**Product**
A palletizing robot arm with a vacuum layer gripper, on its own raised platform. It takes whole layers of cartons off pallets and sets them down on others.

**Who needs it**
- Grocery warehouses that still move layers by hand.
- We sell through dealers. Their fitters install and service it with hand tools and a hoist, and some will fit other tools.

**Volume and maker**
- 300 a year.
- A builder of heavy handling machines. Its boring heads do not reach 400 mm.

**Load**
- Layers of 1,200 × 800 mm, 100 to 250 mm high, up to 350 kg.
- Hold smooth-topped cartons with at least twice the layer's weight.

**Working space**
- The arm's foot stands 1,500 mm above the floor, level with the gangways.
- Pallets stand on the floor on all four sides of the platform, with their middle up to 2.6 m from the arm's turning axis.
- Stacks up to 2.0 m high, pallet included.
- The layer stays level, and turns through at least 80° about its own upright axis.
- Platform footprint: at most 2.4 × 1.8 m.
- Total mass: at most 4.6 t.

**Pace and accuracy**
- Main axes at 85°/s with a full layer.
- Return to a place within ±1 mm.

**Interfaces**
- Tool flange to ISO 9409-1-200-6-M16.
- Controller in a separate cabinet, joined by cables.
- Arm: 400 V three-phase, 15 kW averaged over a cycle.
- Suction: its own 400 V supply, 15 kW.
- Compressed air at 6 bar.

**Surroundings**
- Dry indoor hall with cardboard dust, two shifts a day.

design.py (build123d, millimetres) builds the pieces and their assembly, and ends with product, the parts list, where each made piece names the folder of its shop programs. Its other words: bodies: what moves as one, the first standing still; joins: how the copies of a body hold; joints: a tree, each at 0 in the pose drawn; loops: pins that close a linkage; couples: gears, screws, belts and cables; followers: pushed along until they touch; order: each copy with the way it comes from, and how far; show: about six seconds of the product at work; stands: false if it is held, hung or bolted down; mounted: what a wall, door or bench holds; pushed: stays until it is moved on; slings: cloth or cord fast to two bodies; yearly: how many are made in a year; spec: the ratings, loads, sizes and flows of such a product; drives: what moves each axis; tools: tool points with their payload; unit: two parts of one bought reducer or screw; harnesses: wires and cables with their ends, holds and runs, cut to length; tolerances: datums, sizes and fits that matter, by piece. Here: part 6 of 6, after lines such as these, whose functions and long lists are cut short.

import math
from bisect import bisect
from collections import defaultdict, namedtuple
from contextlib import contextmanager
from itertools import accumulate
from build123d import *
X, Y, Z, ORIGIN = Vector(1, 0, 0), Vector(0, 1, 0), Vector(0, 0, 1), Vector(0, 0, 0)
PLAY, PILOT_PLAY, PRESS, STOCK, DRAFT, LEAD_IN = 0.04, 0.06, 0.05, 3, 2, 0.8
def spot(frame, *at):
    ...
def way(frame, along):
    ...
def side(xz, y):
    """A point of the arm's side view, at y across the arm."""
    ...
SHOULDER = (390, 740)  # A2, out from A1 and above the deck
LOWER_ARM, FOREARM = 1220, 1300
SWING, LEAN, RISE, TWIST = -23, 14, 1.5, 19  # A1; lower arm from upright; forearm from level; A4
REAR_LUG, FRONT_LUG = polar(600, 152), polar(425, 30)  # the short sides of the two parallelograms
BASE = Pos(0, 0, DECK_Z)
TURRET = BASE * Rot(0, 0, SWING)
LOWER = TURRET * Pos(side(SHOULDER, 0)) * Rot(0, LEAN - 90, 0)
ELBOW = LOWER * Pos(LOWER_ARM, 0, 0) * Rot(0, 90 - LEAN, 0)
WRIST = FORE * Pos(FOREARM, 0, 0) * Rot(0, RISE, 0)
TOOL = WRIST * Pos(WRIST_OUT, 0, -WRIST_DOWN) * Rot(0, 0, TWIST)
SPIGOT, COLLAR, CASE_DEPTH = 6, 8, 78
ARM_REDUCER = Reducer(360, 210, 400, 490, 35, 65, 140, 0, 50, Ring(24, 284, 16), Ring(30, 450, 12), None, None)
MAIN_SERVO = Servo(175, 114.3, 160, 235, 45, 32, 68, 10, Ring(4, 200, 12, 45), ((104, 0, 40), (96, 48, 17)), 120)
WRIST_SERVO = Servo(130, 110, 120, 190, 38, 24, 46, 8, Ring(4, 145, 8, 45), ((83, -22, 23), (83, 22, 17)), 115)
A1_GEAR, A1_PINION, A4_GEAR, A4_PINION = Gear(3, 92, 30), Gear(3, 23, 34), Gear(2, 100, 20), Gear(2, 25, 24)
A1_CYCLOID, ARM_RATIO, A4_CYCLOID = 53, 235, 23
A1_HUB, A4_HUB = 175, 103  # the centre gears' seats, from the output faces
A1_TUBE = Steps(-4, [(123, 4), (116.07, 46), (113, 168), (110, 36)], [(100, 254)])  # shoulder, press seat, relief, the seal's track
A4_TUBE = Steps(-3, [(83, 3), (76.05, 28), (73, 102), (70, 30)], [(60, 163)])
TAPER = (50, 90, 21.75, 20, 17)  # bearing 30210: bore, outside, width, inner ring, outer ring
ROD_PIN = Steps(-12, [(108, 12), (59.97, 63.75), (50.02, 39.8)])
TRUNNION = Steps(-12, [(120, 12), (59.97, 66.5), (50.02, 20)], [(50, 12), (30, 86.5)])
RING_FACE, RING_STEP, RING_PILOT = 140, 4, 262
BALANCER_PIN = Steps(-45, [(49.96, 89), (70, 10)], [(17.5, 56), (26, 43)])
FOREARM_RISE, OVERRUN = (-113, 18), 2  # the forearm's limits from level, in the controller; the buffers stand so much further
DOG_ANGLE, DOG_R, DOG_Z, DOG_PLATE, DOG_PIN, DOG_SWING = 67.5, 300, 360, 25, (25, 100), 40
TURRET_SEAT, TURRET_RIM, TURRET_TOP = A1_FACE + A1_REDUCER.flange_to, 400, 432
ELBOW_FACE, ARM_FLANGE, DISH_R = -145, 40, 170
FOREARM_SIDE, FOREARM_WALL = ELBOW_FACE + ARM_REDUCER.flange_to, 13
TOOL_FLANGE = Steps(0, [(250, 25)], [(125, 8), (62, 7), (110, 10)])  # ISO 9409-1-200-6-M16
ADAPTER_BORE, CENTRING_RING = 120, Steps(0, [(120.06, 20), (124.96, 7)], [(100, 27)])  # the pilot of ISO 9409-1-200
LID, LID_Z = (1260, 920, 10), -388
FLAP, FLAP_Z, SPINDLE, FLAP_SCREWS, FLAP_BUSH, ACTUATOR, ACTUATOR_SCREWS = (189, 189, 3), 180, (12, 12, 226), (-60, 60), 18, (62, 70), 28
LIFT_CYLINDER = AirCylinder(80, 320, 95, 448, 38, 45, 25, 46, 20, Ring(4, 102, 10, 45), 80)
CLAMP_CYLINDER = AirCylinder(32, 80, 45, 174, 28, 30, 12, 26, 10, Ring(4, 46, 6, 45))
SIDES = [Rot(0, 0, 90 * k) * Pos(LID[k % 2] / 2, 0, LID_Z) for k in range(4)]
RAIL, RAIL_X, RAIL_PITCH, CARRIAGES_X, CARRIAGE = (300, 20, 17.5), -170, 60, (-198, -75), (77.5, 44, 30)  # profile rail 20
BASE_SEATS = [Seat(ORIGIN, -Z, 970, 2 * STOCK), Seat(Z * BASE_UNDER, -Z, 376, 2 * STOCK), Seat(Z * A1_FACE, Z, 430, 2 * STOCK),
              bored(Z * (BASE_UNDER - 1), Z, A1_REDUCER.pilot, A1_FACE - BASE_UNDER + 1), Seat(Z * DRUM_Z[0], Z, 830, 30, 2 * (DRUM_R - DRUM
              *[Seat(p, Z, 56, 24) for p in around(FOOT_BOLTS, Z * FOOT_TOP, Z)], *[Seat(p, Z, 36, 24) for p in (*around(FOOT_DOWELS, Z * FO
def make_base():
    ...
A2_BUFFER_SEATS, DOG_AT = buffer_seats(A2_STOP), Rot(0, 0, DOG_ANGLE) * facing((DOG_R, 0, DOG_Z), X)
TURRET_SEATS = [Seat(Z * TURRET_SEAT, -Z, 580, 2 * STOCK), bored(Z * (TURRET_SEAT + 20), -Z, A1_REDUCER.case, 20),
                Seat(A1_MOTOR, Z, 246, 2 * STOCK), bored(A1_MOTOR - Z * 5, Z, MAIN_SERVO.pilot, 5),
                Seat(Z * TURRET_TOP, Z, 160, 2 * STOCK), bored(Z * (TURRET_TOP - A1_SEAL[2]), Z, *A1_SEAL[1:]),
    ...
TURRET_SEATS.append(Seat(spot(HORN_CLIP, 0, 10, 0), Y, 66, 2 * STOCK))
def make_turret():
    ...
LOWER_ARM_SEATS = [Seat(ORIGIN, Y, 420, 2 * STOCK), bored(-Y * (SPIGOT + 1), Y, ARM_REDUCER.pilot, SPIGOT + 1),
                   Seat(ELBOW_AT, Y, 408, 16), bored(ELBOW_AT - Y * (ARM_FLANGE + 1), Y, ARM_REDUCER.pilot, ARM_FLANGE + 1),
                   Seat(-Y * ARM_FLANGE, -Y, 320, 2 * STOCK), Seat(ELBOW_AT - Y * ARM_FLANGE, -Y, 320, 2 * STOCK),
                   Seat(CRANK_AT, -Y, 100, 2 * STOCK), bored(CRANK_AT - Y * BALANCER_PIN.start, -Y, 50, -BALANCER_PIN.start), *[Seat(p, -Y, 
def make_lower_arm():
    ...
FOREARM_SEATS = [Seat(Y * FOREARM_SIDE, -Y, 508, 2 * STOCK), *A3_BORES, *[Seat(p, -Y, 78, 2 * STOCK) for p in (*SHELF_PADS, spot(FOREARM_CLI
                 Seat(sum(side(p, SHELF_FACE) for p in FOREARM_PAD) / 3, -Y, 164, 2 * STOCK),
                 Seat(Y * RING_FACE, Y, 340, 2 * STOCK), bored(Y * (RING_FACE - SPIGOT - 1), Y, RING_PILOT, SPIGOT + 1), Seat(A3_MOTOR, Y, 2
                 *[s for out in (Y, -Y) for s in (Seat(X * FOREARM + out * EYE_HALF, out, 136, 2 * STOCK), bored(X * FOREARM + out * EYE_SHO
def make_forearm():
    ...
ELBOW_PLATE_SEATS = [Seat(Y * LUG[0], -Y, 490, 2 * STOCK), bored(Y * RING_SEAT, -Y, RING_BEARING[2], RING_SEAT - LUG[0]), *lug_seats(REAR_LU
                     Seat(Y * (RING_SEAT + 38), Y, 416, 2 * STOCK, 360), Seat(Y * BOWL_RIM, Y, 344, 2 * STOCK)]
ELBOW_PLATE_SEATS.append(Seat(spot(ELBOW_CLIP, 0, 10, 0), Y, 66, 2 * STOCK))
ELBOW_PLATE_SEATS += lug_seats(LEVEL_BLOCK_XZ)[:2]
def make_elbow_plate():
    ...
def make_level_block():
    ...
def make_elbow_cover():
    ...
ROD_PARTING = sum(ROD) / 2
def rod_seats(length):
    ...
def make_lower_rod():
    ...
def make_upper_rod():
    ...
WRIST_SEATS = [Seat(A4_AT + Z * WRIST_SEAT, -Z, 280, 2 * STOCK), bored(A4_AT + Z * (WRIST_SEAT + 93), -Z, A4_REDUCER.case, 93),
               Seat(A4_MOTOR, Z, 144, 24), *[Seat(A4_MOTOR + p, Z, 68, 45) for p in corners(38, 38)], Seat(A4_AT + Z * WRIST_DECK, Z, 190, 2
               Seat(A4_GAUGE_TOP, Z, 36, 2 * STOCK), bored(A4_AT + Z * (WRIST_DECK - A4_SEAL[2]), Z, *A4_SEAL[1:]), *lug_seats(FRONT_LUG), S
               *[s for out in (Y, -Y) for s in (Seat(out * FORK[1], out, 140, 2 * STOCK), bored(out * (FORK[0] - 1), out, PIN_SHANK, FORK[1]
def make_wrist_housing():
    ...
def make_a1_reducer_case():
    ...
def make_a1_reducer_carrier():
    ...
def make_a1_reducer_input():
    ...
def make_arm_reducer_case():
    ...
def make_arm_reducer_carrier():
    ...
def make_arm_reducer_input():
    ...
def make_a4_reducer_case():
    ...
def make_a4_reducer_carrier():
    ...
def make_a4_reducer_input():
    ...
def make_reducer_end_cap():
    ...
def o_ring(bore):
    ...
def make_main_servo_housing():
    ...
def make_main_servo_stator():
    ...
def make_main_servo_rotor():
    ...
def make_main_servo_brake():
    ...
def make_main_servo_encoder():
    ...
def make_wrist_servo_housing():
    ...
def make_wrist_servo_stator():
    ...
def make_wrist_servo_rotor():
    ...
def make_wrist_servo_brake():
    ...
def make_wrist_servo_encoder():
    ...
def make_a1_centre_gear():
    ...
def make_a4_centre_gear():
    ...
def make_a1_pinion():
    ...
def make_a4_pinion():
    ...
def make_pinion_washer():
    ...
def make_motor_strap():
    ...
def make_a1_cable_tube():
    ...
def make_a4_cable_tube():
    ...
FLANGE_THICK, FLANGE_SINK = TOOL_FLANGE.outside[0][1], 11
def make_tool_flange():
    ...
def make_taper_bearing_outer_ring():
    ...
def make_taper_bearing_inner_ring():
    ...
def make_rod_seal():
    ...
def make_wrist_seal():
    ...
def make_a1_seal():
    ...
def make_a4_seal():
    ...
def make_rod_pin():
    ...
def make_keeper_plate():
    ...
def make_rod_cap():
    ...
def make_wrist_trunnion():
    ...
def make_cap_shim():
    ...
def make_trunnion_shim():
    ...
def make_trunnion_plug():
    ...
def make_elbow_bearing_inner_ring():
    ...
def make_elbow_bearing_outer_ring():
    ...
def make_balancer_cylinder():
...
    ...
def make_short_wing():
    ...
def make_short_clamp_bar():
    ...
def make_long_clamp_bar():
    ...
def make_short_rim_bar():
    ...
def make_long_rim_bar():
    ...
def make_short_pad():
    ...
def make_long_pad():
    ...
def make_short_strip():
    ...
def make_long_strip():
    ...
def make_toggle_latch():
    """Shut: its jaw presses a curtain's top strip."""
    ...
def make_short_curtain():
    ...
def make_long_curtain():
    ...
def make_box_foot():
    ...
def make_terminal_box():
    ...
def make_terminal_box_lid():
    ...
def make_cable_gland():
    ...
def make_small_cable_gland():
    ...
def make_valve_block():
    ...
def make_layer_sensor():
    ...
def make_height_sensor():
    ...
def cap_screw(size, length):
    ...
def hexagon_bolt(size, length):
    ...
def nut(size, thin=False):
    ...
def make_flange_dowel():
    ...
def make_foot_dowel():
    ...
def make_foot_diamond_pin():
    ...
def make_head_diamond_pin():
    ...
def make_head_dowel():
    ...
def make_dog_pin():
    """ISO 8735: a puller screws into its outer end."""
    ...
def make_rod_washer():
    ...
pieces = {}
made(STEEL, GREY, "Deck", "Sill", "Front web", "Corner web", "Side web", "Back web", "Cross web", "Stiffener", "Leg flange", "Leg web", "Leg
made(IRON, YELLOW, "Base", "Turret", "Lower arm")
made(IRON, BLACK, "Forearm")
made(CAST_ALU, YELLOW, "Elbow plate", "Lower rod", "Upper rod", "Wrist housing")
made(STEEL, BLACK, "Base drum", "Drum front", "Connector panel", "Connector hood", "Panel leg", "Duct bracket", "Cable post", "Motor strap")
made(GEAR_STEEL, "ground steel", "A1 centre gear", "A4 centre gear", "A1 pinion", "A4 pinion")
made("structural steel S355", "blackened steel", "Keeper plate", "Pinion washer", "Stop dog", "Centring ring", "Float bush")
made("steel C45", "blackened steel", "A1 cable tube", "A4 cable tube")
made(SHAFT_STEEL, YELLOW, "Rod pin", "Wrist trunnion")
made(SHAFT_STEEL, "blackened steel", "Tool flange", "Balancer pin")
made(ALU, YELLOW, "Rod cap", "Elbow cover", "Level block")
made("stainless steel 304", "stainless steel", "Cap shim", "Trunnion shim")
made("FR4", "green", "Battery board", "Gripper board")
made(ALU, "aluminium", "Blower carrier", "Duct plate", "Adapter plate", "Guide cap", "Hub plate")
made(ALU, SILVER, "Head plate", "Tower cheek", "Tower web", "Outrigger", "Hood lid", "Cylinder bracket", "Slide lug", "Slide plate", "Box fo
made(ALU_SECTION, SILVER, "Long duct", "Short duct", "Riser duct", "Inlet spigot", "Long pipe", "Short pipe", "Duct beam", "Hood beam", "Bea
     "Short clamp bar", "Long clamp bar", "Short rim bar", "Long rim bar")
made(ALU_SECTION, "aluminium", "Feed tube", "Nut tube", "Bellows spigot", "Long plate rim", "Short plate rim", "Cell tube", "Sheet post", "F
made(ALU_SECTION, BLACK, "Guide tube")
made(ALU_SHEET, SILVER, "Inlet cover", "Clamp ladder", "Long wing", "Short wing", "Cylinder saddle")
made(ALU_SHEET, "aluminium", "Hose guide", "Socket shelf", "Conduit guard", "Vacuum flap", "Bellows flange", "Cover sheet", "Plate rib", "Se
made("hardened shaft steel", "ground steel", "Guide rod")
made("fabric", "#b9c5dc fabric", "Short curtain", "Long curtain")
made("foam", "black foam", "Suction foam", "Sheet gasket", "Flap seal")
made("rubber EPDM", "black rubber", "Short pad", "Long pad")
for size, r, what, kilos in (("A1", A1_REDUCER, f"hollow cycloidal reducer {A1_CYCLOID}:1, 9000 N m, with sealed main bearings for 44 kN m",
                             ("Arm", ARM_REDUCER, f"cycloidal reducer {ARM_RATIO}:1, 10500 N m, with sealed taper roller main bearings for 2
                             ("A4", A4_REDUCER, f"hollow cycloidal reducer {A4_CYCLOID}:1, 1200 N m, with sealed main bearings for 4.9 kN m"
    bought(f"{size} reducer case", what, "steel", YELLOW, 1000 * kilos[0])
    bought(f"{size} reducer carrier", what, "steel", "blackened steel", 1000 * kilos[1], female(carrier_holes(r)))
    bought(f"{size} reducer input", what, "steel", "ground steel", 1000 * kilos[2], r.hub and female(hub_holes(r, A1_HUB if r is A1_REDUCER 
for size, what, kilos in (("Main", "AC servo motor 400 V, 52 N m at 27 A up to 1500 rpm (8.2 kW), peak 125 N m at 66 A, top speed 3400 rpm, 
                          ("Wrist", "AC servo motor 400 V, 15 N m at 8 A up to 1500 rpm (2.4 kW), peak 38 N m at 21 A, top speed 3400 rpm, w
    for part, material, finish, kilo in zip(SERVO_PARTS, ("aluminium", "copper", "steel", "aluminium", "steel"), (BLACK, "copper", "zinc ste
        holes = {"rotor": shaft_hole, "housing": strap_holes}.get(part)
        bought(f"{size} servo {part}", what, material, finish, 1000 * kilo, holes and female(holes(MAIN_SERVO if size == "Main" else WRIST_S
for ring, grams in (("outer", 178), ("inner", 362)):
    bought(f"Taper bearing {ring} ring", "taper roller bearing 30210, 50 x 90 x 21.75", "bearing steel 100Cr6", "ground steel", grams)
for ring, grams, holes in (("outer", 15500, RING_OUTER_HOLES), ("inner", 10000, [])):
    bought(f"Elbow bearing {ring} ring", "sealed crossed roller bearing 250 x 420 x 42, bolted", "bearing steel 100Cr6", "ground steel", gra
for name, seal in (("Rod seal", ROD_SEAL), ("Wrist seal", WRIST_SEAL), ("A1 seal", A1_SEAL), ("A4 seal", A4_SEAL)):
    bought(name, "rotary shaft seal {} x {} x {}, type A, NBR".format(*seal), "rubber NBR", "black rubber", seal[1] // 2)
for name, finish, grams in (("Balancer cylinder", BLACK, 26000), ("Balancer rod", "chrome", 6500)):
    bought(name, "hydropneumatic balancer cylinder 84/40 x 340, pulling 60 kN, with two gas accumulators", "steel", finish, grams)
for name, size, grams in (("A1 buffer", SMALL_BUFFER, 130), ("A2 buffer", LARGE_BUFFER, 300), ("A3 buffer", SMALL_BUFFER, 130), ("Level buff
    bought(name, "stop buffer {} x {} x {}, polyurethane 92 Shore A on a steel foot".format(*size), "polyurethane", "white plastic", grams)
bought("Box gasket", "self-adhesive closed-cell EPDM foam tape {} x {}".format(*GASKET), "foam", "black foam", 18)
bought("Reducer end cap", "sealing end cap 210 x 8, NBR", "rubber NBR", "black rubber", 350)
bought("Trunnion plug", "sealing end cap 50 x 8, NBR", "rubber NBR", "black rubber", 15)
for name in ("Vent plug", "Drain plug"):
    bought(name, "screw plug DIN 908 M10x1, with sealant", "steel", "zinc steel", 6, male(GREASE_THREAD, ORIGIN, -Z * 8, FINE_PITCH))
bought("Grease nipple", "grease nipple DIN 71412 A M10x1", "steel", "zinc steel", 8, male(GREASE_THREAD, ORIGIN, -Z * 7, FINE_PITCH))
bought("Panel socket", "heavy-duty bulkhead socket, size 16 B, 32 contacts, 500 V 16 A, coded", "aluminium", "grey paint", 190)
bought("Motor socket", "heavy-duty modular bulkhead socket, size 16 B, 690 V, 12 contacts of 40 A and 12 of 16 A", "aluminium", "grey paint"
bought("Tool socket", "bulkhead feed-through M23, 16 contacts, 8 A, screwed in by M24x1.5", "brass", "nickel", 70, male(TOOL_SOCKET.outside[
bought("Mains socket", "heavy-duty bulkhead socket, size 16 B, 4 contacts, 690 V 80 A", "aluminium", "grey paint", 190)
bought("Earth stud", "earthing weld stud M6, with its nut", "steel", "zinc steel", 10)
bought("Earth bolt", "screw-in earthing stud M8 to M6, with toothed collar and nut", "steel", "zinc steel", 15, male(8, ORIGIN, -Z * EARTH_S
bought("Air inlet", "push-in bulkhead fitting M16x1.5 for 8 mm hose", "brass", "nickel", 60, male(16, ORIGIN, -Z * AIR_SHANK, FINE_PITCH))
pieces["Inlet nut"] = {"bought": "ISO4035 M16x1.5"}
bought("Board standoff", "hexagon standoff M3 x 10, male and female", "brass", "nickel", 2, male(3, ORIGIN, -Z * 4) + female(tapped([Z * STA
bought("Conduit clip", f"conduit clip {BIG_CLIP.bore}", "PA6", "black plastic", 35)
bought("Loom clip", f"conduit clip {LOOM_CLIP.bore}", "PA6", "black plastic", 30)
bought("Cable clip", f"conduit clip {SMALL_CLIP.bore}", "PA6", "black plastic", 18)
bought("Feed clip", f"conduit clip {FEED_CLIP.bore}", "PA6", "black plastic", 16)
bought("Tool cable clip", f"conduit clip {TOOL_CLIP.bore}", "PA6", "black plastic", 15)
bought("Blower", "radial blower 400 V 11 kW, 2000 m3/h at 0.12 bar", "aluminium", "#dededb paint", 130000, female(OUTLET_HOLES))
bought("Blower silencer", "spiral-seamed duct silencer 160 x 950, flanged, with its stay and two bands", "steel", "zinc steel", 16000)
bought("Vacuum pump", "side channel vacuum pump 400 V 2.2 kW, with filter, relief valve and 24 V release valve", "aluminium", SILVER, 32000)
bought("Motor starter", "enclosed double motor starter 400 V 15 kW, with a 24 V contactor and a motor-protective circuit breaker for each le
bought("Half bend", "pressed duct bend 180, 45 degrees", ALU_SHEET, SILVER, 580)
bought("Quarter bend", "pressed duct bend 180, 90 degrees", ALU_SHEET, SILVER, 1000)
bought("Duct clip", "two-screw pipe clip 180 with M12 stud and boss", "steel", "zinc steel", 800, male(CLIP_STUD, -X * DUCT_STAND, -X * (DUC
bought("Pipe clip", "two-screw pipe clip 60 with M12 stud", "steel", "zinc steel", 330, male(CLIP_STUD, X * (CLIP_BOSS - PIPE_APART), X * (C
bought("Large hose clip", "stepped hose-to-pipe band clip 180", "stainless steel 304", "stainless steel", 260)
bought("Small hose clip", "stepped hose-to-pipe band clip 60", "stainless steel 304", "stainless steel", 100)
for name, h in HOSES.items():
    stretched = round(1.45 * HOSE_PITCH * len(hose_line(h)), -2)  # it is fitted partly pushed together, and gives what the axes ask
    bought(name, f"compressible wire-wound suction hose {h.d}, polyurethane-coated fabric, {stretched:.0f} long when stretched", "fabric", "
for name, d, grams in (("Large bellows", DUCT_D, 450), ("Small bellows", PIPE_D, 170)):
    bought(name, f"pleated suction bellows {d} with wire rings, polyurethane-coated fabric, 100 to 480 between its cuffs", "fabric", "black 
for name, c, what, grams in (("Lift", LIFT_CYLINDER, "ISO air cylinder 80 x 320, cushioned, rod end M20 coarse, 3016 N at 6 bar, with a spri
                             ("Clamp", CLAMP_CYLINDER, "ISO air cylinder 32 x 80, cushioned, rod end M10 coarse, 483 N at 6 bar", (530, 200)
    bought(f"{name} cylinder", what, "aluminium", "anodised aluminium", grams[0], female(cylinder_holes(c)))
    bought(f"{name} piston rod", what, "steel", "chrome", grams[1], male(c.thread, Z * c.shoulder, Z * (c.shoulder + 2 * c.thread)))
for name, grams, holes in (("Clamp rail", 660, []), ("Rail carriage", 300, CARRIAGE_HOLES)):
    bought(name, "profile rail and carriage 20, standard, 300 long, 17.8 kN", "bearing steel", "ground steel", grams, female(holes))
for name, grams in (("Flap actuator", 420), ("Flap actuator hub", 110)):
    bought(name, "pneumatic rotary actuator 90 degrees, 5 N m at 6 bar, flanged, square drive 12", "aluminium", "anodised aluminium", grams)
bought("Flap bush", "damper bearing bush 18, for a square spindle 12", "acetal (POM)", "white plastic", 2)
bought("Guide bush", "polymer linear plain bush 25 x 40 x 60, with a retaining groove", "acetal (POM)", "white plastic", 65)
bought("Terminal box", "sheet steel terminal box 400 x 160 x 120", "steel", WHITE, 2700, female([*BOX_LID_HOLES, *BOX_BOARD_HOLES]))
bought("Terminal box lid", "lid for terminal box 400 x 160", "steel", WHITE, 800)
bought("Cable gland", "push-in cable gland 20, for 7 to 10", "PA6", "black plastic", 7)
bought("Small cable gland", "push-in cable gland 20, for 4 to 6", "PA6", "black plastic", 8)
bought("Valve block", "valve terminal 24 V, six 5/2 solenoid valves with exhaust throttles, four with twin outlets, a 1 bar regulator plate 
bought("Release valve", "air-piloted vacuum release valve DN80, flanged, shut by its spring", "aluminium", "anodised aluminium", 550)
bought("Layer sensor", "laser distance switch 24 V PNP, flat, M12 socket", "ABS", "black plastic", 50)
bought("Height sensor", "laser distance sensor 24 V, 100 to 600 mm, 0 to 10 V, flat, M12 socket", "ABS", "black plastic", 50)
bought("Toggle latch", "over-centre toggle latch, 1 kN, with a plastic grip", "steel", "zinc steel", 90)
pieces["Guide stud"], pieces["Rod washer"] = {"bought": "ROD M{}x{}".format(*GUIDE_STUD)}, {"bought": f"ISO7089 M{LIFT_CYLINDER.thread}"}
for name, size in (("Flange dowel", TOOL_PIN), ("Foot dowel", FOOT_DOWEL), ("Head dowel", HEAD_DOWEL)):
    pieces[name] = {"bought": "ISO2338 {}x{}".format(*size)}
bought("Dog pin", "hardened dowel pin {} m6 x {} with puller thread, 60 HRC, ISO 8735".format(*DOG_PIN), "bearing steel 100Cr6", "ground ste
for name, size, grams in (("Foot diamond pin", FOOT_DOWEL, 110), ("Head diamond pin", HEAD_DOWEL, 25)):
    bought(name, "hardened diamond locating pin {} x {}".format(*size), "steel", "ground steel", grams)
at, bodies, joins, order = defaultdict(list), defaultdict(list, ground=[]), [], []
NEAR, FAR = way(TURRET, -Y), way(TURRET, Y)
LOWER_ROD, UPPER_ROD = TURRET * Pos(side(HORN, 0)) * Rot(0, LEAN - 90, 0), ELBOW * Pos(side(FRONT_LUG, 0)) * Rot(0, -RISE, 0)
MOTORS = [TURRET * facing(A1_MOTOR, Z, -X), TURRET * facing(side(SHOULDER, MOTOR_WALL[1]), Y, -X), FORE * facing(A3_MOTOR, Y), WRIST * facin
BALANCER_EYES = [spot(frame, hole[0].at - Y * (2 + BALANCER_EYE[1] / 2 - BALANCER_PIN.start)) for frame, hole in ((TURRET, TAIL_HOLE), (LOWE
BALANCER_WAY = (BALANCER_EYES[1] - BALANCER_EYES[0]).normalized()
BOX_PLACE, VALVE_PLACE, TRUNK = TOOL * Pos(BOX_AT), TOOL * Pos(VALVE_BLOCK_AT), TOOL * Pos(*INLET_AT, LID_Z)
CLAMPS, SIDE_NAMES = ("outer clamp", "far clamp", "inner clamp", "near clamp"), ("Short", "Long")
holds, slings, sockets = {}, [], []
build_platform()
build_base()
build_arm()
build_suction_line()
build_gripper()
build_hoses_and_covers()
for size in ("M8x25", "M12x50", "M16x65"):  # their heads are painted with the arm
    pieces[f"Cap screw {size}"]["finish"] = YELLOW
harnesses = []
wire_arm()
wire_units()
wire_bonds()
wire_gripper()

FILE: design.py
# ================================================================ The product
def copies(piece, places):
    return [place * piece for place in places]


if __name__ == "__main__":
    assembly = Compound(children=[
        *copies(make_leg_plate(), at["Leg plate"]),  # Leg plate
        *copies(make_leg_web(), at["Leg web"]),  # Leg web
        *copies(make_leg_flange(), at["Leg flange"]),  # Leg flange
        at["Left tie"][0] * make_left_tie(),  # Left tie-1
        at["Right tie"][0] * make_right_tie(),  # Right tie-1
        at["Back tie"][0] * make_back_tie(),  # Back tie-1
        at["Sill"][0] * make_sill(),  # Sill-1
        *copies(hexagon_bolt(20, 65), at["Hexagon bolt M20x65"]),  # Hexagon bolt M20x65
        *copies(nut(20), at["Nut M20"]),  # Nut M20
        *copies(make_brace(), at["Brace"]),  # Brace
        at["Front web"][0] * make_front_web(),  # Front web-1
        *copies(make_stiffener(), at["Stiffener"]),  # Stiffener
        at["Corner web"][0] * make_corner_web(),  # Corner web-1
        at["Side web"][0] * make_side_web(),  # Side web-1
        at["Back web"][0] * make_back_web(),  # Back web-1
        *copies(make_cross_web(), at["Cross web"]),  # Cross web
        at["Deck"][0] * make_deck(),  # Deck-1
        at["Foot dowel"][0] * make_foot_dowel(),  # Foot dowel-1
        at["Foot diamond pin"][0] * make_foot_diamond_pin(),  # Foot diamond pin-1
        at["Turret"][0] * make_turret(),  # Turret-1
        at["A1 reducer case"][0] * make_a1_reducer_case(),  # A1 reducer case-1
        at["A1 reducer carrier"][0] * make_a1_reducer_carrier(),  # A1 reducer carrier-1
        at["A1 reducer input"][0] * make_a1_reducer_input(),  # A1 reducer input-1
        at["O-ring 465x3"][0] * o_ring(465),  # O-ring 465x3-1
        *copies(o_ring(10), at["O-ring 10x3"]),  # O-ring 10x3
        at["A1 cable tube"][0] * make_a1_cable_tube(),  # A1 cable tube-1
        at["A1 centre gear"][0] * make_a1_centre_gear(),  # A1 centre gear-1
        *copies(cap_screw(8, 25), at["Cap screw M8x25 with thread lock"]),  # Cap screw M8x25 with thread lock
        *copies(cap_screw(16, 60), at["Cap screw M16x60"]),  # Cap screw M16x60
        at["Stop dog"][0] * make_stop_dog(),  # Stop dog-1
        at["Dog pin"][0] * make_dog_pin(),  # Dog pin-1
        at["Base"][0] * make_base(),  # Base-1
        *copies(make_a1_buffer(), at["A1 buffer"]),  # A1 buffer
        *copies(cap_screw(8, 20), at["Cap screw M8x20 with thread lock"]),  # Cap screw M8x20 with thread lock
        at["Base drum"][0] * make_base_drum(),  # Base drum-1
        at["Drum front"][0] * make_drum_front(),  # Drum front-1
        *copies(cap_screw(6, 12), at["Cap screw M6x12 with thread lock"]),  # Cap screw M6x12 with thread lock
        *copies(cap_screw(16, 65), at["Cap screw M16x65"]),  # Cap screw M16x65
        *copies(hexagon_bolt(24, 60), at["Hexagon bolt M24x60"]),  # Hexagon bolt M24x60
        at["A1 seal"][0] * make_a1_seal(),  # A1 seal-1
        *copies(make_grease_nipple(), at["Grease nipple"]),  # Grease nipple
        *copies(make_vent_plug(), at["Vent plug"]),  # Vent plug
        *copies(make_drain_plug(), at["Drain plug"]),  # Drain plug
        *copies(make_main_servo_housing(), at["Main servo housing"]),  # Main servo housing
        *copies(make_main_servo_stator(), at["Main servo stator"]),  # Main servo stator
        *copies(make_main_servo_brake(), at["Main servo brake"]),  # Main servo brake
        *copies(make_main_servo_encoder(), at["Main servo encoder"]),  # Main servo encoder
        *copies(make_main_servo_rotor(), at["Main servo rotor"]),  # Main servo rotor
        *copies(o_ring(120), at["O-ring 120x3"]),  # O-ring 120x3
        at["A1 pinion"][0] * make_a1_pinion(),  # A1 pinion-1
        *copies(make_pinion_washer(), at["Pinion washer"]),  # Pinion washer
        *copies(hexagon_bolt(10, 20), at["Hexagon bolt M10x20 with thread lock"]),  # Hexagon bolt M10x20 with thread lock
        *copies(cap_screw(12, 35), at["Cap screw M12x35 with thread lock"]),  # Cap screw M12x35 with thread lock
        at["Cable post"][0] * make_cable_post(),  # Cable post-1
        *copies(cap_screw(6, 20), at["Cap screw M6x20"]),  # Cap screw M6x20
        at["Box gasket"][0] * make_box_gasket(),  # Box gasket-1
        at["Panel leg"][0] * make_panel_leg(),  # Panel leg-1
        at["Connector panel"][0] * make_connector_panel(),  # Connector panel-1
        *copies(make_earth_stud(), at["Earth stud"]),  # Earth stud
        *copies(make_earth_bolt(), at["Earth bolt"]),  # Earth bolt
        *copies(cap_screw(8, 16), at["Cap screw M8x16 with thread lock"]),  # Cap screw M8x16 with thread lock
        *copies(make_panel_socket(), at["Panel socket"]),  # Panel socket
        at["Motor socket"][0] * make_motor_socket(),  # Motor socket-1
        at["Mains socket"][0] * make_mains_socket(),  # Mains socket-1
        *copies(cap_screw(4, 8), at["Cap screw M4x8"]),  # Cap screw M4x8
        *copies(make_air_inlet(), at["Air inlet"]),  # Air inlet
        at["Inlet nut"][0] * nut(16, thin=True),  # Inlet nut-1
        *copies(make_board_standoff(), at["Board standoff"]),  # Board standoff
        at["Battery board"][0] * make_battery_board(),  # Battery board-1
        *copies(cap_screw(3, 6), at["Cap screw M3x6 with thread lock"]),  # Cap screw M3x6 with thread lock
        at["Loom clip"][0] * make_loom_clip(),  # Loom clip-1
        at["Nut M8"][0] * nut(8),  # Nut M8-1
        *copies(make_arm_reducer_case(), at["Arm reducer case"]),  # Arm reducer case
        *copies(make_arm_reducer_carrier(), at["Arm reducer carrier"]),  # Arm reducer carrier
        *copies(o_ring(395), at["O-ring 395x3"]),  # O-ring 395x3
        *copies(cap_screw(12, 50), at["Cap screw M12x50"]),  # Cap screw M12x50
        *copies(make_arm_reducer_input(), at["Arm reducer input"]),  # Arm reducer input
        *copies(cap_screw(10, 30), at["Cap screw M10x30 with thread lock"]),  # Cap screw M10x30 with thread lock
        *copies(make_a2_buffer(), at["A2 buffer"]),  # A2 buffer
        at["Lower arm"][0] * make_lower_arm(),  # Lower arm-1
        at["Forearm"][0] * make_forearm(),  # Forearm-1
        at["Motor strap"][0] * make_motor_strap(),  # Motor strap-1

        *copies(cap_screw(5, 12), at["Cap screw M5x12 with thread lock"]),  # Cap screw M5x12 with thread lock
        *copies(make_a3_buffer(), at["A3 buffer"]),  # A3 buffer
        *copies(make_level_buffer(), at["Level buffer"]),  # Level buffer
        at["Elbow bearing inner ring"][0] * make_elbow_bearing_inner_ring(),  # Elbow bearing inner ring-1
        at["Elbow bearing outer ring"][0] * make_elbow_bearing_outer_ring(),  # Elbow bearing outer ring-1
        *copies(cap_screw(10, 45), at["Cap screw M10x45"]),  # Cap screw M10x45
        *copies(make_taper_bearing_outer_ring(), at["Taper bearing outer ring"]),  # Taper bearing outer ring
        *copies(make_taper_bearing_inner_ring(), at["Taper bearing inner ring"]),  # Taper bearing inner ring
        *copies(make_wrist_seal(), at["Wrist seal"]),  # Wrist seal
        at["Reducer end cap"][0] * make_reducer_end_cap(),  # Reducer end cap-1
        at["Upper rod"][0] * make_upper_rod(),  # Upper rod-1
        *copies(make_rod_seal(), at["Rod seal"]),  # Rod seal
        at["Elbow plate"][0] * make_elbow_plate(),  # Elbow plate-1
        at["Level block"][0] * make_level_block(),  # Level block-1
        *copies(make_rod_pin(), at["Rod pin"]),  # Rod pin
        *copies(cap_screw(10, 30), at["Cap screw M10x30"]),  # Cap screw M10x30
        *copies(make_keeper_plate(), at["Keeper plate"]),  # Keeper plate
        *copies(hexagon_bolt(16, 30), at["Hexagon bolt M16x30 with thread lock"]),  # Hexagon bolt M16x30 with thread lock
        *copies(make_cap_shim(), at["Cap shim"]),  # Cap shim
        *copies(make_rod_cap(), at["Rod cap"]),  # Rod cap
        *copies(cap_screw(8, 25), at["Cap screw M8x25"]),  # Cap screw M8x25
        *copies(cap_screw(10, 55), at["Cap screw M10x55"]),  # Cap screw M10x55
        at["Wrist housing"][0] * make_wrist_housing(),  # Wrist housing-1
        at["A4 reducer case"][0] * make_a4_reducer_case(),  # A4 reducer case-1
        at["A4 reducer carrier"][0] * make_a4_reducer_carrier(),  # A4 reducer carrier-1
        at["A4 reducer input"][0] * make_a4_reducer_input(),  # A4 reducer input-1
        at["O-ring 205x3"][0] * o_ring(205),  # O-ring 205x3-1
        at["A4 cable tube"][0] * make_a4_cable_tube(),  # A4 cable tube-1
        at["A4 centre gear"][0] * make_a4_centre_gear(),  # A4 centre gear-1
        *copies(cap_screw(6, 20), at["Cap screw M6x20 with thread lock"]),  # Cap screw M6x20 with thread lock
        *copies(cap_screw(10, 40), at["Cap screw M10x40"]),  # Cap screw M10x40
        at["Tool flange"][0] * make_tool_flange(),  # Tool flange-1
        at["Flange dowel"][0] * make_flange_dowel(),  # Flange dowel-1
        at["A4 seal"][0] * make_a4_seal(),  # A4 seal-1
        at["Wrist servo housing"][0] * make_wrist_servo_housing(),  # Wrist servo housing-1
        at["Wrist servo stator"][0] * make_wrist_servo_stator(),  # Wrist servo stator-1
        at["Wrist servo brake"][0] * make_wrist_servo_brake(),  # Wrist servo brake-1
        at["Wrist servo encoder"][0] * make_wrist_servo_encoder(),  # Wrist servo encoder-1
        at["Wrist servo rotor"][0] * make_wrist_servo_rotor(),  # Wrist servo rotor-1
        at["O-ring 115x3"][0] * o_ring(115),  # O-ring 115x3-1
        at["A4 pinion"][0] * make_a4_pinion(),  # A4 pinion-1
        *copies(cap_screw(8, 30), at["Cap screw M8x30 with thread lock"]),  # Cap screw M8x30 with thread lock
        at["Hose guide"][0] * make_hose_guide(),  # Hose guide-1
        at["Socket shelf"][0] * make_socket_shelf(),  # Socket shelf-1
        at["Tool socket"][0] * make_tool_socket(),  # Tool socket-1
        *copies(cap_screw(6, 16), at["Cap screw M6x16"]),  # Cap screw M6x16
        *copies(make_trunnion_shim(), at["Trunnion shim"]),  # Trunnion shim
        *copies(make_wrist_trunnion(), at["Wrist trunnion"]),  # Wrist trunnion
        *copies(make_trunnion_plug(), at["Trunnion plug"]),  # Trunnion plug
        at["Lower rod"][0] * make_lower_rod(),  # Lower rod-1
        at["Balancer cylinder"][0] * make_balancer_cylinder(),  # Balancer cylinder-1
        at["Balancer rod"][0] * make_balancer_rod(),  # Balancer rod-1
        *copies(make_balancer_pin(), at["Balancer pin"]),  # Balancer pin
        *copies(cap_screw(16, 80), at["Cap screw M16x80"]),  # Cap screw M16x80
        at["Blower carrier"][0] * make_blower_carrier(),  # Blower carrier-1
        *copies(cap_screw(16, 45), at["Cap screw M16x45"]),  # Cap screw M16x45
        at["Blower"][0] * make_blower(),  # Blower-1
        *copies(cap_screw(12, 30), at["Cap screw M12x30"]),  # Cap screw M12x30
        *copies(make_duct_clip(), at["Duct clip"]),  # Duct clip
        *copies(make_pipe_clip(), at["Pipe clip"]),  # Pipe clip
        *copies(make_short_pipe(), at["Short pipe"]),  # Short pipe
        *copies(make_long_duct(), at["Long duct"]),  # Long duct
        *copies(make_quarter_bend(), at["Quarter bend"]),  # Quarter bend
        at["Riser duct"][0] * make_riser_duct(),  # Riser duct-1
        at["Blower silencer"][0] * make_blower_silencer(),  # Blower silencer-1
        *copies(cap_screw(8, 16), at["Cap screw M8x16"]),  # Cap screw M8x16
        at["Vacuum pump"][0] * make_vacuum_pump(),  # Vacuum pump-1
        at["Motor starter"][0] * make_motor_starter(),  # Motor starter-1
        at["Duct plate"][0] * make_duct_plate(),  # Duct plate-1
        at["Conduit guard"][0] * make_conduit_guard(),  # Conduit guard-1
        *copies(cap_screw(12, 35), at["Cap screw M12x35"]),  # Cap screw M12x35
        *copies(make_duct_bracket(), at["Duct bracket"]),  # Duct bracket
        *copies(cap_screw(10, 25), at["Cap screw M10x25"]),  # Cap screw M10x25
        at["Duct beam"][0] * make_duct_beam(),  # Duct beam-1
        *copies(cap_screw(10, 60), at["Cap screw M10x60"]),  # Cap screw M10x60
        at["Long pipe"][0] * make_long_pipe(),  # Long pipe-1
        at["Short duct"][0] * make_short_duct(),  # Short duct-1
        *copies(make_half_bend(), at["Half bend"]),  # Half bend
        *copies(make_conduit_clip(), at["Conduit clip"]),  # Conduit clip
        *copies(make_feed_clip(), at["Feed clip"]),  # Feed clip
        at["Adapter plate"][0] * make_adapter_plate(),  # Adapter plate-1
        at["Centring ring"][0] * make_centring_ring(),  # Centring ring-1
        at["Head dowel"][0] * make_head_dowel(),  # Head dowel-1
        at["Head diamond pin"][0] * make_head_diamond_pin(),  # Head diamond pin-1
        at["Hood lid"][0] * make_hood_lid(),  # Hood lid-1
        *copies(make_short_rim_bar(), at["Short rim bar"]),  # Short rim bar
        *copies(make_cylinder_bracket(), at["Cylinder bracket"]),  # Cylinder bracket
        *copies(make_long_rim_bar(), at["Long rim bar"]),  # Long rim bar
        *copies(make_tower_cheek(), at["Tower cheek"]),  # Tower cheek
        *copies(make_tower_web(), at["Tower web"]),  # Tower web
        at["Head plate"][0] * make_head_plate(),  # Head plate-1
        at["Cylinder saddle"][0] * make_cylinder_saddle(),  # Cylinder saddle-1
        at["Outrigger"][0] * make_outrigger(),  # Outrigger-1
        at["Inlet trunk"][0] * make_inlet_trunk(),  # Inlet trunk-1
        at["Inlet cover"][0] * make_inlet_cover(),  # Inlet cover-1
        at["Inlet spigot"][0] * make_inlet_spigot(),  # Inlet spigot-1
        at["Feed stub"][0] * make_feed_stub(),  # Feed stub-1
        *copies(make_beam_block(), at["Beam block"]),  # Beam block
        *copies(make_guide_tube(), at["Guide tube"]),  # Guide tube
        *copies(make_guide_bush(), at["Guide bush"]),  # Guide bush
        *copies(cap_screw(4, 8), at["Cap screw M4x8 with thread lock"]),  # Cap screw M4x8 with thread lock
        *copies(make_guide_cap(), at["Guide cap"]),  # Guide cap
        at["Height sensor"][0] * make_height_sensor(),  # Height sensor-1
        *copies(make_toggle_latch(), at["Toggle latch"]),  # Toggle latch
        *copies(cap_screw(4, 30), at["Cap screw M4x30"]),  # Cap screw M4x30
        *copies(make_clamp_rail(), at["Clamp rail"]),  # Clamp rail
        *copies(cap_screw(5, 16), at["Cap screw M5x16"]),  # Cap screw M5x16
        *copies(make_rail_carriage(), at["Rail carriage"]),  # Rail carriage
        *copies(make_clamp_cylinder(), at["Clamp cylinder"]),  # Clamp cylinder
        *copies(make_clamp_piston_rod(), at["Clamp piston rod"]),  # Clamp piston rod
        *copies(make_slide_plate(), at["Slide plate"]),  # Slide plate
        *copies(make_slide_lug(), at["Slide lug"]),  # Slide lug
        *copies(make_clamp_ladder(), at["Clamp ladder"]),  # Clamp ladder
        *copies(make_short_wing(), at["Short wing"]),  # Short wing
        *copies(make_short_clamp_bar(), at["Short clamp bar"]),  # Short clamp bar
        *copies(make_layer_sensor(), at["Layer sensor"]),  # Layer sensor
        *copies(cap_screw(4, 25), at["Cap screw M4x25"]),  # Cap screw M4x25
        *copies(make_cable_clip(), at["Cable clip"]),  # Cable clip
        *copies(nut(6), at["Nut M6"]),  # Nut M6
        *copies(cap_screw(5, 25), at["Cap screw M5x25"]),  # Cap screw M5x25
        *copies(nut(10), at["Nut M10"]),  # Nut M10
        *copies(make_long_wing(), at["Long wing"]),  # Long wing
        *copies(make_long_clamp_bar(), at["Long clamp bar"]),  # Long clamp bar
        *copies(make_lift_cylinder(), at["Lift cylinder"]),  # Lift cylinder
        *copies(make_lift_piston_rod(), at["Lift piston rod"]),  # Lift piston rod
        at["Valve block"][0] * make_valve_block(),  # Valve block-1
        *copies(make_flap_bush(), at["Flap bush"]),  # Flap bush
        at["Flap spindle"][0] * make_flap_spindle(),  # Flap spindle-1
        at["Vacuum flap"][0] * make_vacuum_flap(),  # Vacuum flap-1
        at["Flap seal"][0] * make_flap_seal(),  # Flap seal-1
        at["Flap actuator"][0] * make_flap_actuator(),  # Flap actuator-1
        at["Flap actuator hub"][0] * make_flap_actuator_hub(),  # Flap actuator hub-1
        *copies(cap_screw(4, 10), at["Cap screw M4x10"]),  # Cap screw M4x10
        at["Release valve"][0] * make_release_valve(),  # Release valve-1
        at["Bellows flange"][0] * make_bellows_flange(),  # Bellows flange-1
        *copies(make_bellows_spigot(), at["Bellows spigot"]),  # Bellows spigot
        at["Cover sheet"][0] * make_cover_sheet(),  # Cover sheet-1
        at["Hub plate"][0] * make_hub_plate(),  # Hub plate-1
        at["Feed tube"][0] * make_feed_tube(),  # Feed tube-1
        *copies(make_nut_tube(), at["Nut tube"]),  # Nut tube
        *copies(make_plate_rib(), at["Plate rib"]),  # Plate rib
        *copies(make_long_plate_rim(), at["Long plate rim"]),  # Long plate rim
        *copies(make_short_plate_rim(), at["Short plate rim"]),  # Short plate rim
        at["Seat sheet"][0] * make_seat_sheet(),  # Seat sheet-1
        *copies(make_sheet_post(), at["Sheet post"]),  # Sheet post
        *copies(make_cell_tube(), at["Cell tube"]),  # Cell tube
        *copies(make_float_bush(), at["Float bush"]),  # Float bush
        at["Sheet gasket"][0] * make_sheet_gasket(),  # Sheet gasket-1
        at["Suction sheet"][0] * make_suction_sheet(),  # Suction sheet-1
        at["Suction foam"][0] * make_suction_foam(),  # Suction foam-1
        *copies(make_guide_stud(), at["Guide stud"]),  # Guide stud
        *copies(make_guide_rod(), at["Guide rod"]),  # Guide rod
        *copies(make_rod_washer(), at["Rod washer"]),  # Rod washer
        at["Large bellows"][0] * make_large_bellows(),  # Large bellows-1
        *copies(make_large_hose_clip(), at["Large hose clip"]),  # Large hose clip
        at["Small bellows"][0] * make_small_bellows(),  # Small bellows-1
        *copies(make_small_hose_clip(), at["Small hose clip"]),  # Small hose clip
        *copies(make_short_curtain(), at["Short curtain"]),  # Short curtain
        *copies(make_short_strip(), at["Short strip"]),  # Short strip
        *copies(cap_screw(6, 16), at["Cap screw M6x16 with thread lock"]),  # Cap screw M6x16 with thread lock
        *copies(make_short_pad(), at["Short pad"]),  # Short pad
        *copies(make_long_curtain(), at["Long curtain"]),  # Long curtain
        *copies(make_long_strip(), at["Long strip"]),  # Long strip
        *copies(make_long_pad(), at["Long pad"]),  # Long pad
        *copies(make_hood_beam(), at["Hood beam"]),  # Hood beam
        *copies(make_box_foot(), at["Box foot"]),  # Box foot
        *copies(cap_screw(10, 25), at["Cap screw M10x25 with thread lock"]),  # Cap screw M10x25 with thread lock
        *copies(hexagon_bolt(16, 40), at["Hexagon bolt M16x40"]),  # Hexagon bolt M16x40
        at["Tool cable clip"][0] * make_tool_cable_clip(),  # Tool cable clip-1
        at["Terminal box"][0] * make_terminal_box(),  # Terminal box-1
        *copies(make_cable_gland(), at["Cable gland"]),  # Cable gland
        *copies(make_small_cable_gland(), at["Small cable gland"]),  # Small cable gland
        at["Gripper board"][0] * make_gripper_board(),  # Gripper board-1
        at["Blower hose"][0] * make_blower_hose(),  # Blower hose-1
        at["Shoulder hose"][0] * make_shoulder_hose(),  # Shoulder hose-1
        at["Elbow hose"][0] * make_elbow_hose(),  # Elbow hose-1
        at["Gripper hose"][0] * make_gripper_hose(),  # Gripper hose-1
        at["Pump hose"][0] * make_pump_hose(),  # Pump hose-1
        at["Thin shoulder hose"][0] * make_thin_shoulder_hose(),  # Thin shoulder hose-1
        at["Thin elbow hose"][0] * make_thin_elbow_hose(),  # Thin elbow hose-1
        at["Thin gripper hose"][0] * make_thin_gripper_hose(),  # Thin gripper hose-1
        at["Elbow cover"][0] * make_elbow_cover(),  # Elbow cover-1
        at["Terminal box lid"][0] * make_terminal_box_lid(),  # Terminal box lid-1
        at["Connector hood"][0] * make_connector_hood(),  # Connector hood-1
        *copies(cap_screw(4, 6), at["Cap screw M4x6 with thread lock"]),  # Cap screw M4x6 with thread lock
    ])


def hinge(name, on, moves, point, axis, limits=None, **more):
    return {"name": name, "type": "hinge", "on": on, "moves": moves, "at": point, "axis": axis, **({"range": limits} if limits else {}), **more}


def slide(name, on, moves, point, axis, limits):
    return {"name": name, "type": "slide", "on": on, "moves": moves, "at": point, "axis": axis, "range": limits}


def fit(point, d, size, position=0):
    return {"at": point, "d": d, "size": size, "ra": 1.6, **({"position": position} if position else {})}


def pilots(seats):
    """Every bored seat of a casting: JS7 where a bearing is pressed in, else H7.

    A motor's pilot lies within 0.1; that of A1 within 0.15, which takes 0.06 of its spur stage's 0.3 of backlash."""
    return [fit(s.at + s.out * s.rise / 2, s.d, "JS7" if s.d == TAPER[1] - PRESS else "H7", {MAIN_SERVO.pilot: 0.15 if s.out == Z else 0.1, WRIST_SERVO.pilot: 0.1}.get(s.d, 0))
            for s in seats if s.mouth or s.d == MAIN_SERVO.pilot]


def drive_datums(output):
    """A motor's pilot is placed from the face (A) and the bore (B) that seat its reducer."""
    face = output + Y * ARM_REDUCER.flange_to
    return [face + Z * (ARM_REDUCER.case / 2 + 10), face + Y * CASE_DEPTH / 2 + Z * ARM_REDUCER.case / 2]


def journals(steps, *which):
    """The steps of a turned piece that fit; their play or interference is in their sizes."""
    tops = list(accumulate((length for _, length in steps.outside), initial=steps.start))
    return [fit(Z * (tops[k] + tops[k + 1]) / 2, steps.outside[k][0], "js7") for k in which]


FITS = {"Base": pilots(BASE_SEATS), "Turret": pilots(TURRET_SEATS), "Lower arm": pilots(LOWER_ARM_SEATS), "Forearm": pilots(FOREARM_SEATS), "Elbow plate": pilots(ELBOW_PLATE_SEATS),
        "Wrist housing": pilots(WRIST_SEATS), "Lower rod": pilots(rod_seats(LOWER_ARM)), "Upper rod": pilots(rod_seats(FOREARM)), "Adapter plate": pilots(ADAPTER_SEATS),
        "Rod pin": journals(ROD_PIN, 1, 2), "Wrist trunnion": journals(TRUNNION, 1, 2), "Balancer pin": journals(BALANCER_PIN, 0), "Centring ring": journals(CENTRING_RING, 0, 1),
        "A1 cable tube": journals(A1_TUBE, 1, 3), "A4 cable tube": journals(A4_TUBE, 1, 3),
        **{name: [fit(s.at + Z * s.mouth / 2, s.d, "H8", 0.1) for s in seats] for name, seats in (("Hood lid", LID_SEATS), ("Head plate", HEAD_SEATS))},
        "Tool flange": [fit(Z * z, TOOL_FLANGE.inside[k][0], "H7") for k, z in ((0, 4), (2, FLANGE_THICK - 4))]}
DATUMS = {"Turret": {"datums": drive_datums(side(SHOULDER, 0))}, "Forearm": {"datums": drive_datums(Y * ELBOW_FACE)}}
OPENING = 90 + LEAN + RISE
SHUT, OPEN = dict(zip(CLAMPS, (24, 54) * 2)), dict.fromkeys(CLAMPS, 0)  # shut on a layer of 1200 x 800
product = {
    "name": "Palletizing robot arm with layer gripper",
    "yearly": 300,
    "pieces": pieces, "bodies": bodies, "joins": joins, "order": order, "slings": slings, "harnesses": harnesses,

    # A2 and A3 limit each other: the controller keeps the forearm within FOREARM_RISE, and the level block stops it just beyond.
    # The ranges are the bare arm's. With this gripper and its hoses, the controller's monitored limits are those under spec.
    "joints": [hinge("A1", "ground", "turret", spot(BASE, Z * TURRET_SEAT), Z, [-185 - SWING, 185 - SWING]),
               hinge("A2", "turret", "lower arm", LOWER.position, FAR, [-44 - LEAN, 100 - LEAN], after={"A3": 42}),
               hinge("A3", "lower arm", "forearm", spot(ELBOW, Y * FOREARM_SIDE), FAR, [OPENING - 165, OPENING - 29], after={"A2": 45}),
               hinge("elbow plate", "forearm", "elbow plate", spot(ELBOW, Y * RING_FACE), FAR),
               hinge("lower rod", "turret", "lower rod", spot(LOWER_ROD, Y * ROD_PARTING), FAR),
               hinge("upper rod", "elbow plate", "upper rod", spot(UPPER_ROD, Y * ROD_PARTING), FAR),
               hinge("wrist pivot", "forearm", "wrist", WRIST.position, FAR),
               hinge("A4", "wrist", "gripper", TOOL.position, Z, [-360 - TWIST, 360 - TWIST]),
               hinge("stop dog", "turret", "stop dog", spot(TURRET * DOG_AT, Z * DOG_PLATE / 2), way(TURRET * DOG_AT, Z), [-DOG_SWING, DOG_SWING]),
               hinge("balancer", "turret", "balancer", BALANCER_EYES[0], FAR),
               slide("balancer stroke", "balancer", "balancer rod", BALANCER_EYES[1], BALANCER_WAY, [-26, 313]),
               hinge("A1 gear", "turret", "A1 gear", spot(BASE, Z * TURRET_SEAT), Z), hinge("A4 gear", "wrist", "A4 gear", spot(TOOL, Z * A4_HUB), Z),
               *[hinge(f"A{k + 1} rotor", link, f"A{k + 1} rotor", motor.position, way(motor, Z)) for k, (link, motor) in enumerate(zip(("turret", "turret", "forearm", "wrist"), MOTORS))],
               hinge("vacuum flap", "gripper", "vacuum flap", spot(TRUNK, Z * FLAP_Z), way(TOOL, Y), [0, 90]),
               slide("plate lift", "gripper", "suction plate", spot(TOOL, Z * LID_Z), -Z, [0, LIFT_CYLINDER.stroke]),
               *[slide(name, "gripper", name, spot(TOOL * s, X * RAIL_X), way(TOOL * s, -X), [0, CLAMP_CYLINDER.stroke]) for name, s in zip(CLAMPS, SIDES)]],
    "followers": [{"joint": "stop dog", "between": ["Stop dog-1", "A1 buffer-1", "A1 buffer-2"], "pushed": True}],
    "loops": [{"between": ["lower rod", "elbow plate"], "at": spot(ELBOW, side(REAR_LUG, ROD_PARTING)), "axis": FAR},
              {"between": ["upper rod", "wrist"], "at": spot(WRIST, side(FRONT_LUG, ROD_PARTING)), "axis": FAR},
              {"between": ["balancer rod", "lower arm"], "at": BALANCER_EYES[1], "axis": FAR}],
    "couples": [{"follows": "A1 gear", "drive": "A1", "ratio": A1_CYCLOID, "between": ["A1 reducer input-1", "A1 reducer carrier-1"], "unit": True},
                {"follows": "A1 rotor", "drive": "A1 gear", "ratio": -A1_GEAR.teeth / A1_PINION.teeth, "between": ["A1 pinion-1", "A1 centre gear-1"]},
                {"follows": "A2 rotor", "drive": "A2", "ratio": ARM_RATIO, "between": ["Arm reducer input-1", "Arm reducer carrier-1"], "unit": True},
                {"follows": "A3 rotor", "drive": "A3", "ratio": -ARM_RATIO, "between": ["Arm reducer input-2", "Arm reducer carrier-2"], "unit": True},
                {"follows": "A4 gear", "drive": "A4", "ratio": A4_CYCLOID, "between": ["A4 reducer input-1", "A4 reducer carrier-1"], "unit": True},
                {"follows": "A4 rotor", "drive": "A4 gear", "ratio": -A4_GEAR.teeth / A4_PINION.teeth, "between": ["A4 pinion-1", "A4 centre gear-1"]}],
    # A drive holds its rated torque without end up to 38 degrees a second; above that, the seconds of a move draw on the motor's peak current.
    # The balancer carries most of A2's load, and leaves its drive 10,200 N m at most within the controller's range. With their valves off, the flap stands open and the clamps shut.
    "drives": [{"joint": "A1", "by": ["Main servo stator-1", "Main servo rotor-1"], "rated": 9000, "peak": 20000, "speed": 85, "brake": True},
               {"joint": "A2", "by": ["Main servo stator-2", "Main servo rotor-2"], "rated": 10400, "peak": 25000, "speed": 85, "brake": True},
               {"joint": "A3", "by": ["Main servo stator-3", "Main servo rotor-3"], "rated": 10400, "peak": 25000, "speed": 85, "brake": True},
               {"joint": "A4", "by": ["Wrist servo stator-1", "Wrist servo rotor-1"], "rated": 1150, "peak": 2900, "speed": 200, "brake": True},
               {"joint": "vacuum flap", "by": ["Flap actuator-1", "Flap actuator hub-1"], "rated": 5, "peak": 5, "speed": 300},
               {"joint": "plate lift", "by": ["Lift cylinder-1", "Lift piston rod-1"], "rated": 5400, "peak": 5400, "speed": 300},  # with its twin on the same valve, 2,700 N each
               *[{"joint": name, "by": [f"Clamp cylinder-{k + 1}", f"Clamp piston rod-{k + 1}"], "rated": 410, "peak": 410, "speed": 200} for k, name in enumerate(CLAMPS)]],
    # This load hangs on the gripper (210 kg): the drives are worked out for 560 kg at the flange.
    "tools": [{"on": "Tool flange-1", "at": TOOL.position, "payload_kg": 350}],
    "show": [{"move": {"A2": 30, "A3": -20, "A4": 4}, "seconds": 1.3}, {"move": {"plate lift": 120, "vacuum flap": 90, **SHUT}, "seconds": 0.6},
             {"move": {"A2": 2, "A3": -12}, "seconds": 1.1}, {"move": {"A1": -75, "A4": -15}, "seconds": 1.5},
             {"move": {"A2": -12, "A3": 22}, "seconds": 0.9}, {"move": {"plate lift": 0, "vacuum flap": 0, **OPEN}, "seconds": 0.6},
             {"move": {"A1": 0, "A2": 0, "A3": 0, "A4": 0}, "seconds": 1.5}],
    "tolerances": {name: {"general": "ISO 2768-mK", "features": features, **DATUMS.get(name, {})} for name, features in FITS.items()},
    "stands": False, "mounted": [f"Leg plate-{k}" for k in (1, 2, 3, 4)],  # by four M20 floor anchors each, which are left out
    # 1,910 kg of arm; platform 1,750 kg, and gripper and suction line 470 kg, are estimates.
    "spec": {"grams": 4130000, "volts": 400, "watts": 15000,
             "flows": [{"of": "air", "bar": 0.12, "in": spot(TRUNK, Z * 20), "out": spot(INLET_TOP, Z * 20), "open": {"vacuum flap": 90}, "shut": {"vacuum flap": 0}, "bore": 80}],
             "limits_with_hoses": {"A2": [-30 - LEAN, 90 - LEAN], "A4": [-45, 45], "elbow plate": [rise - RISE for rise in FOREARM_RISE]}},
}
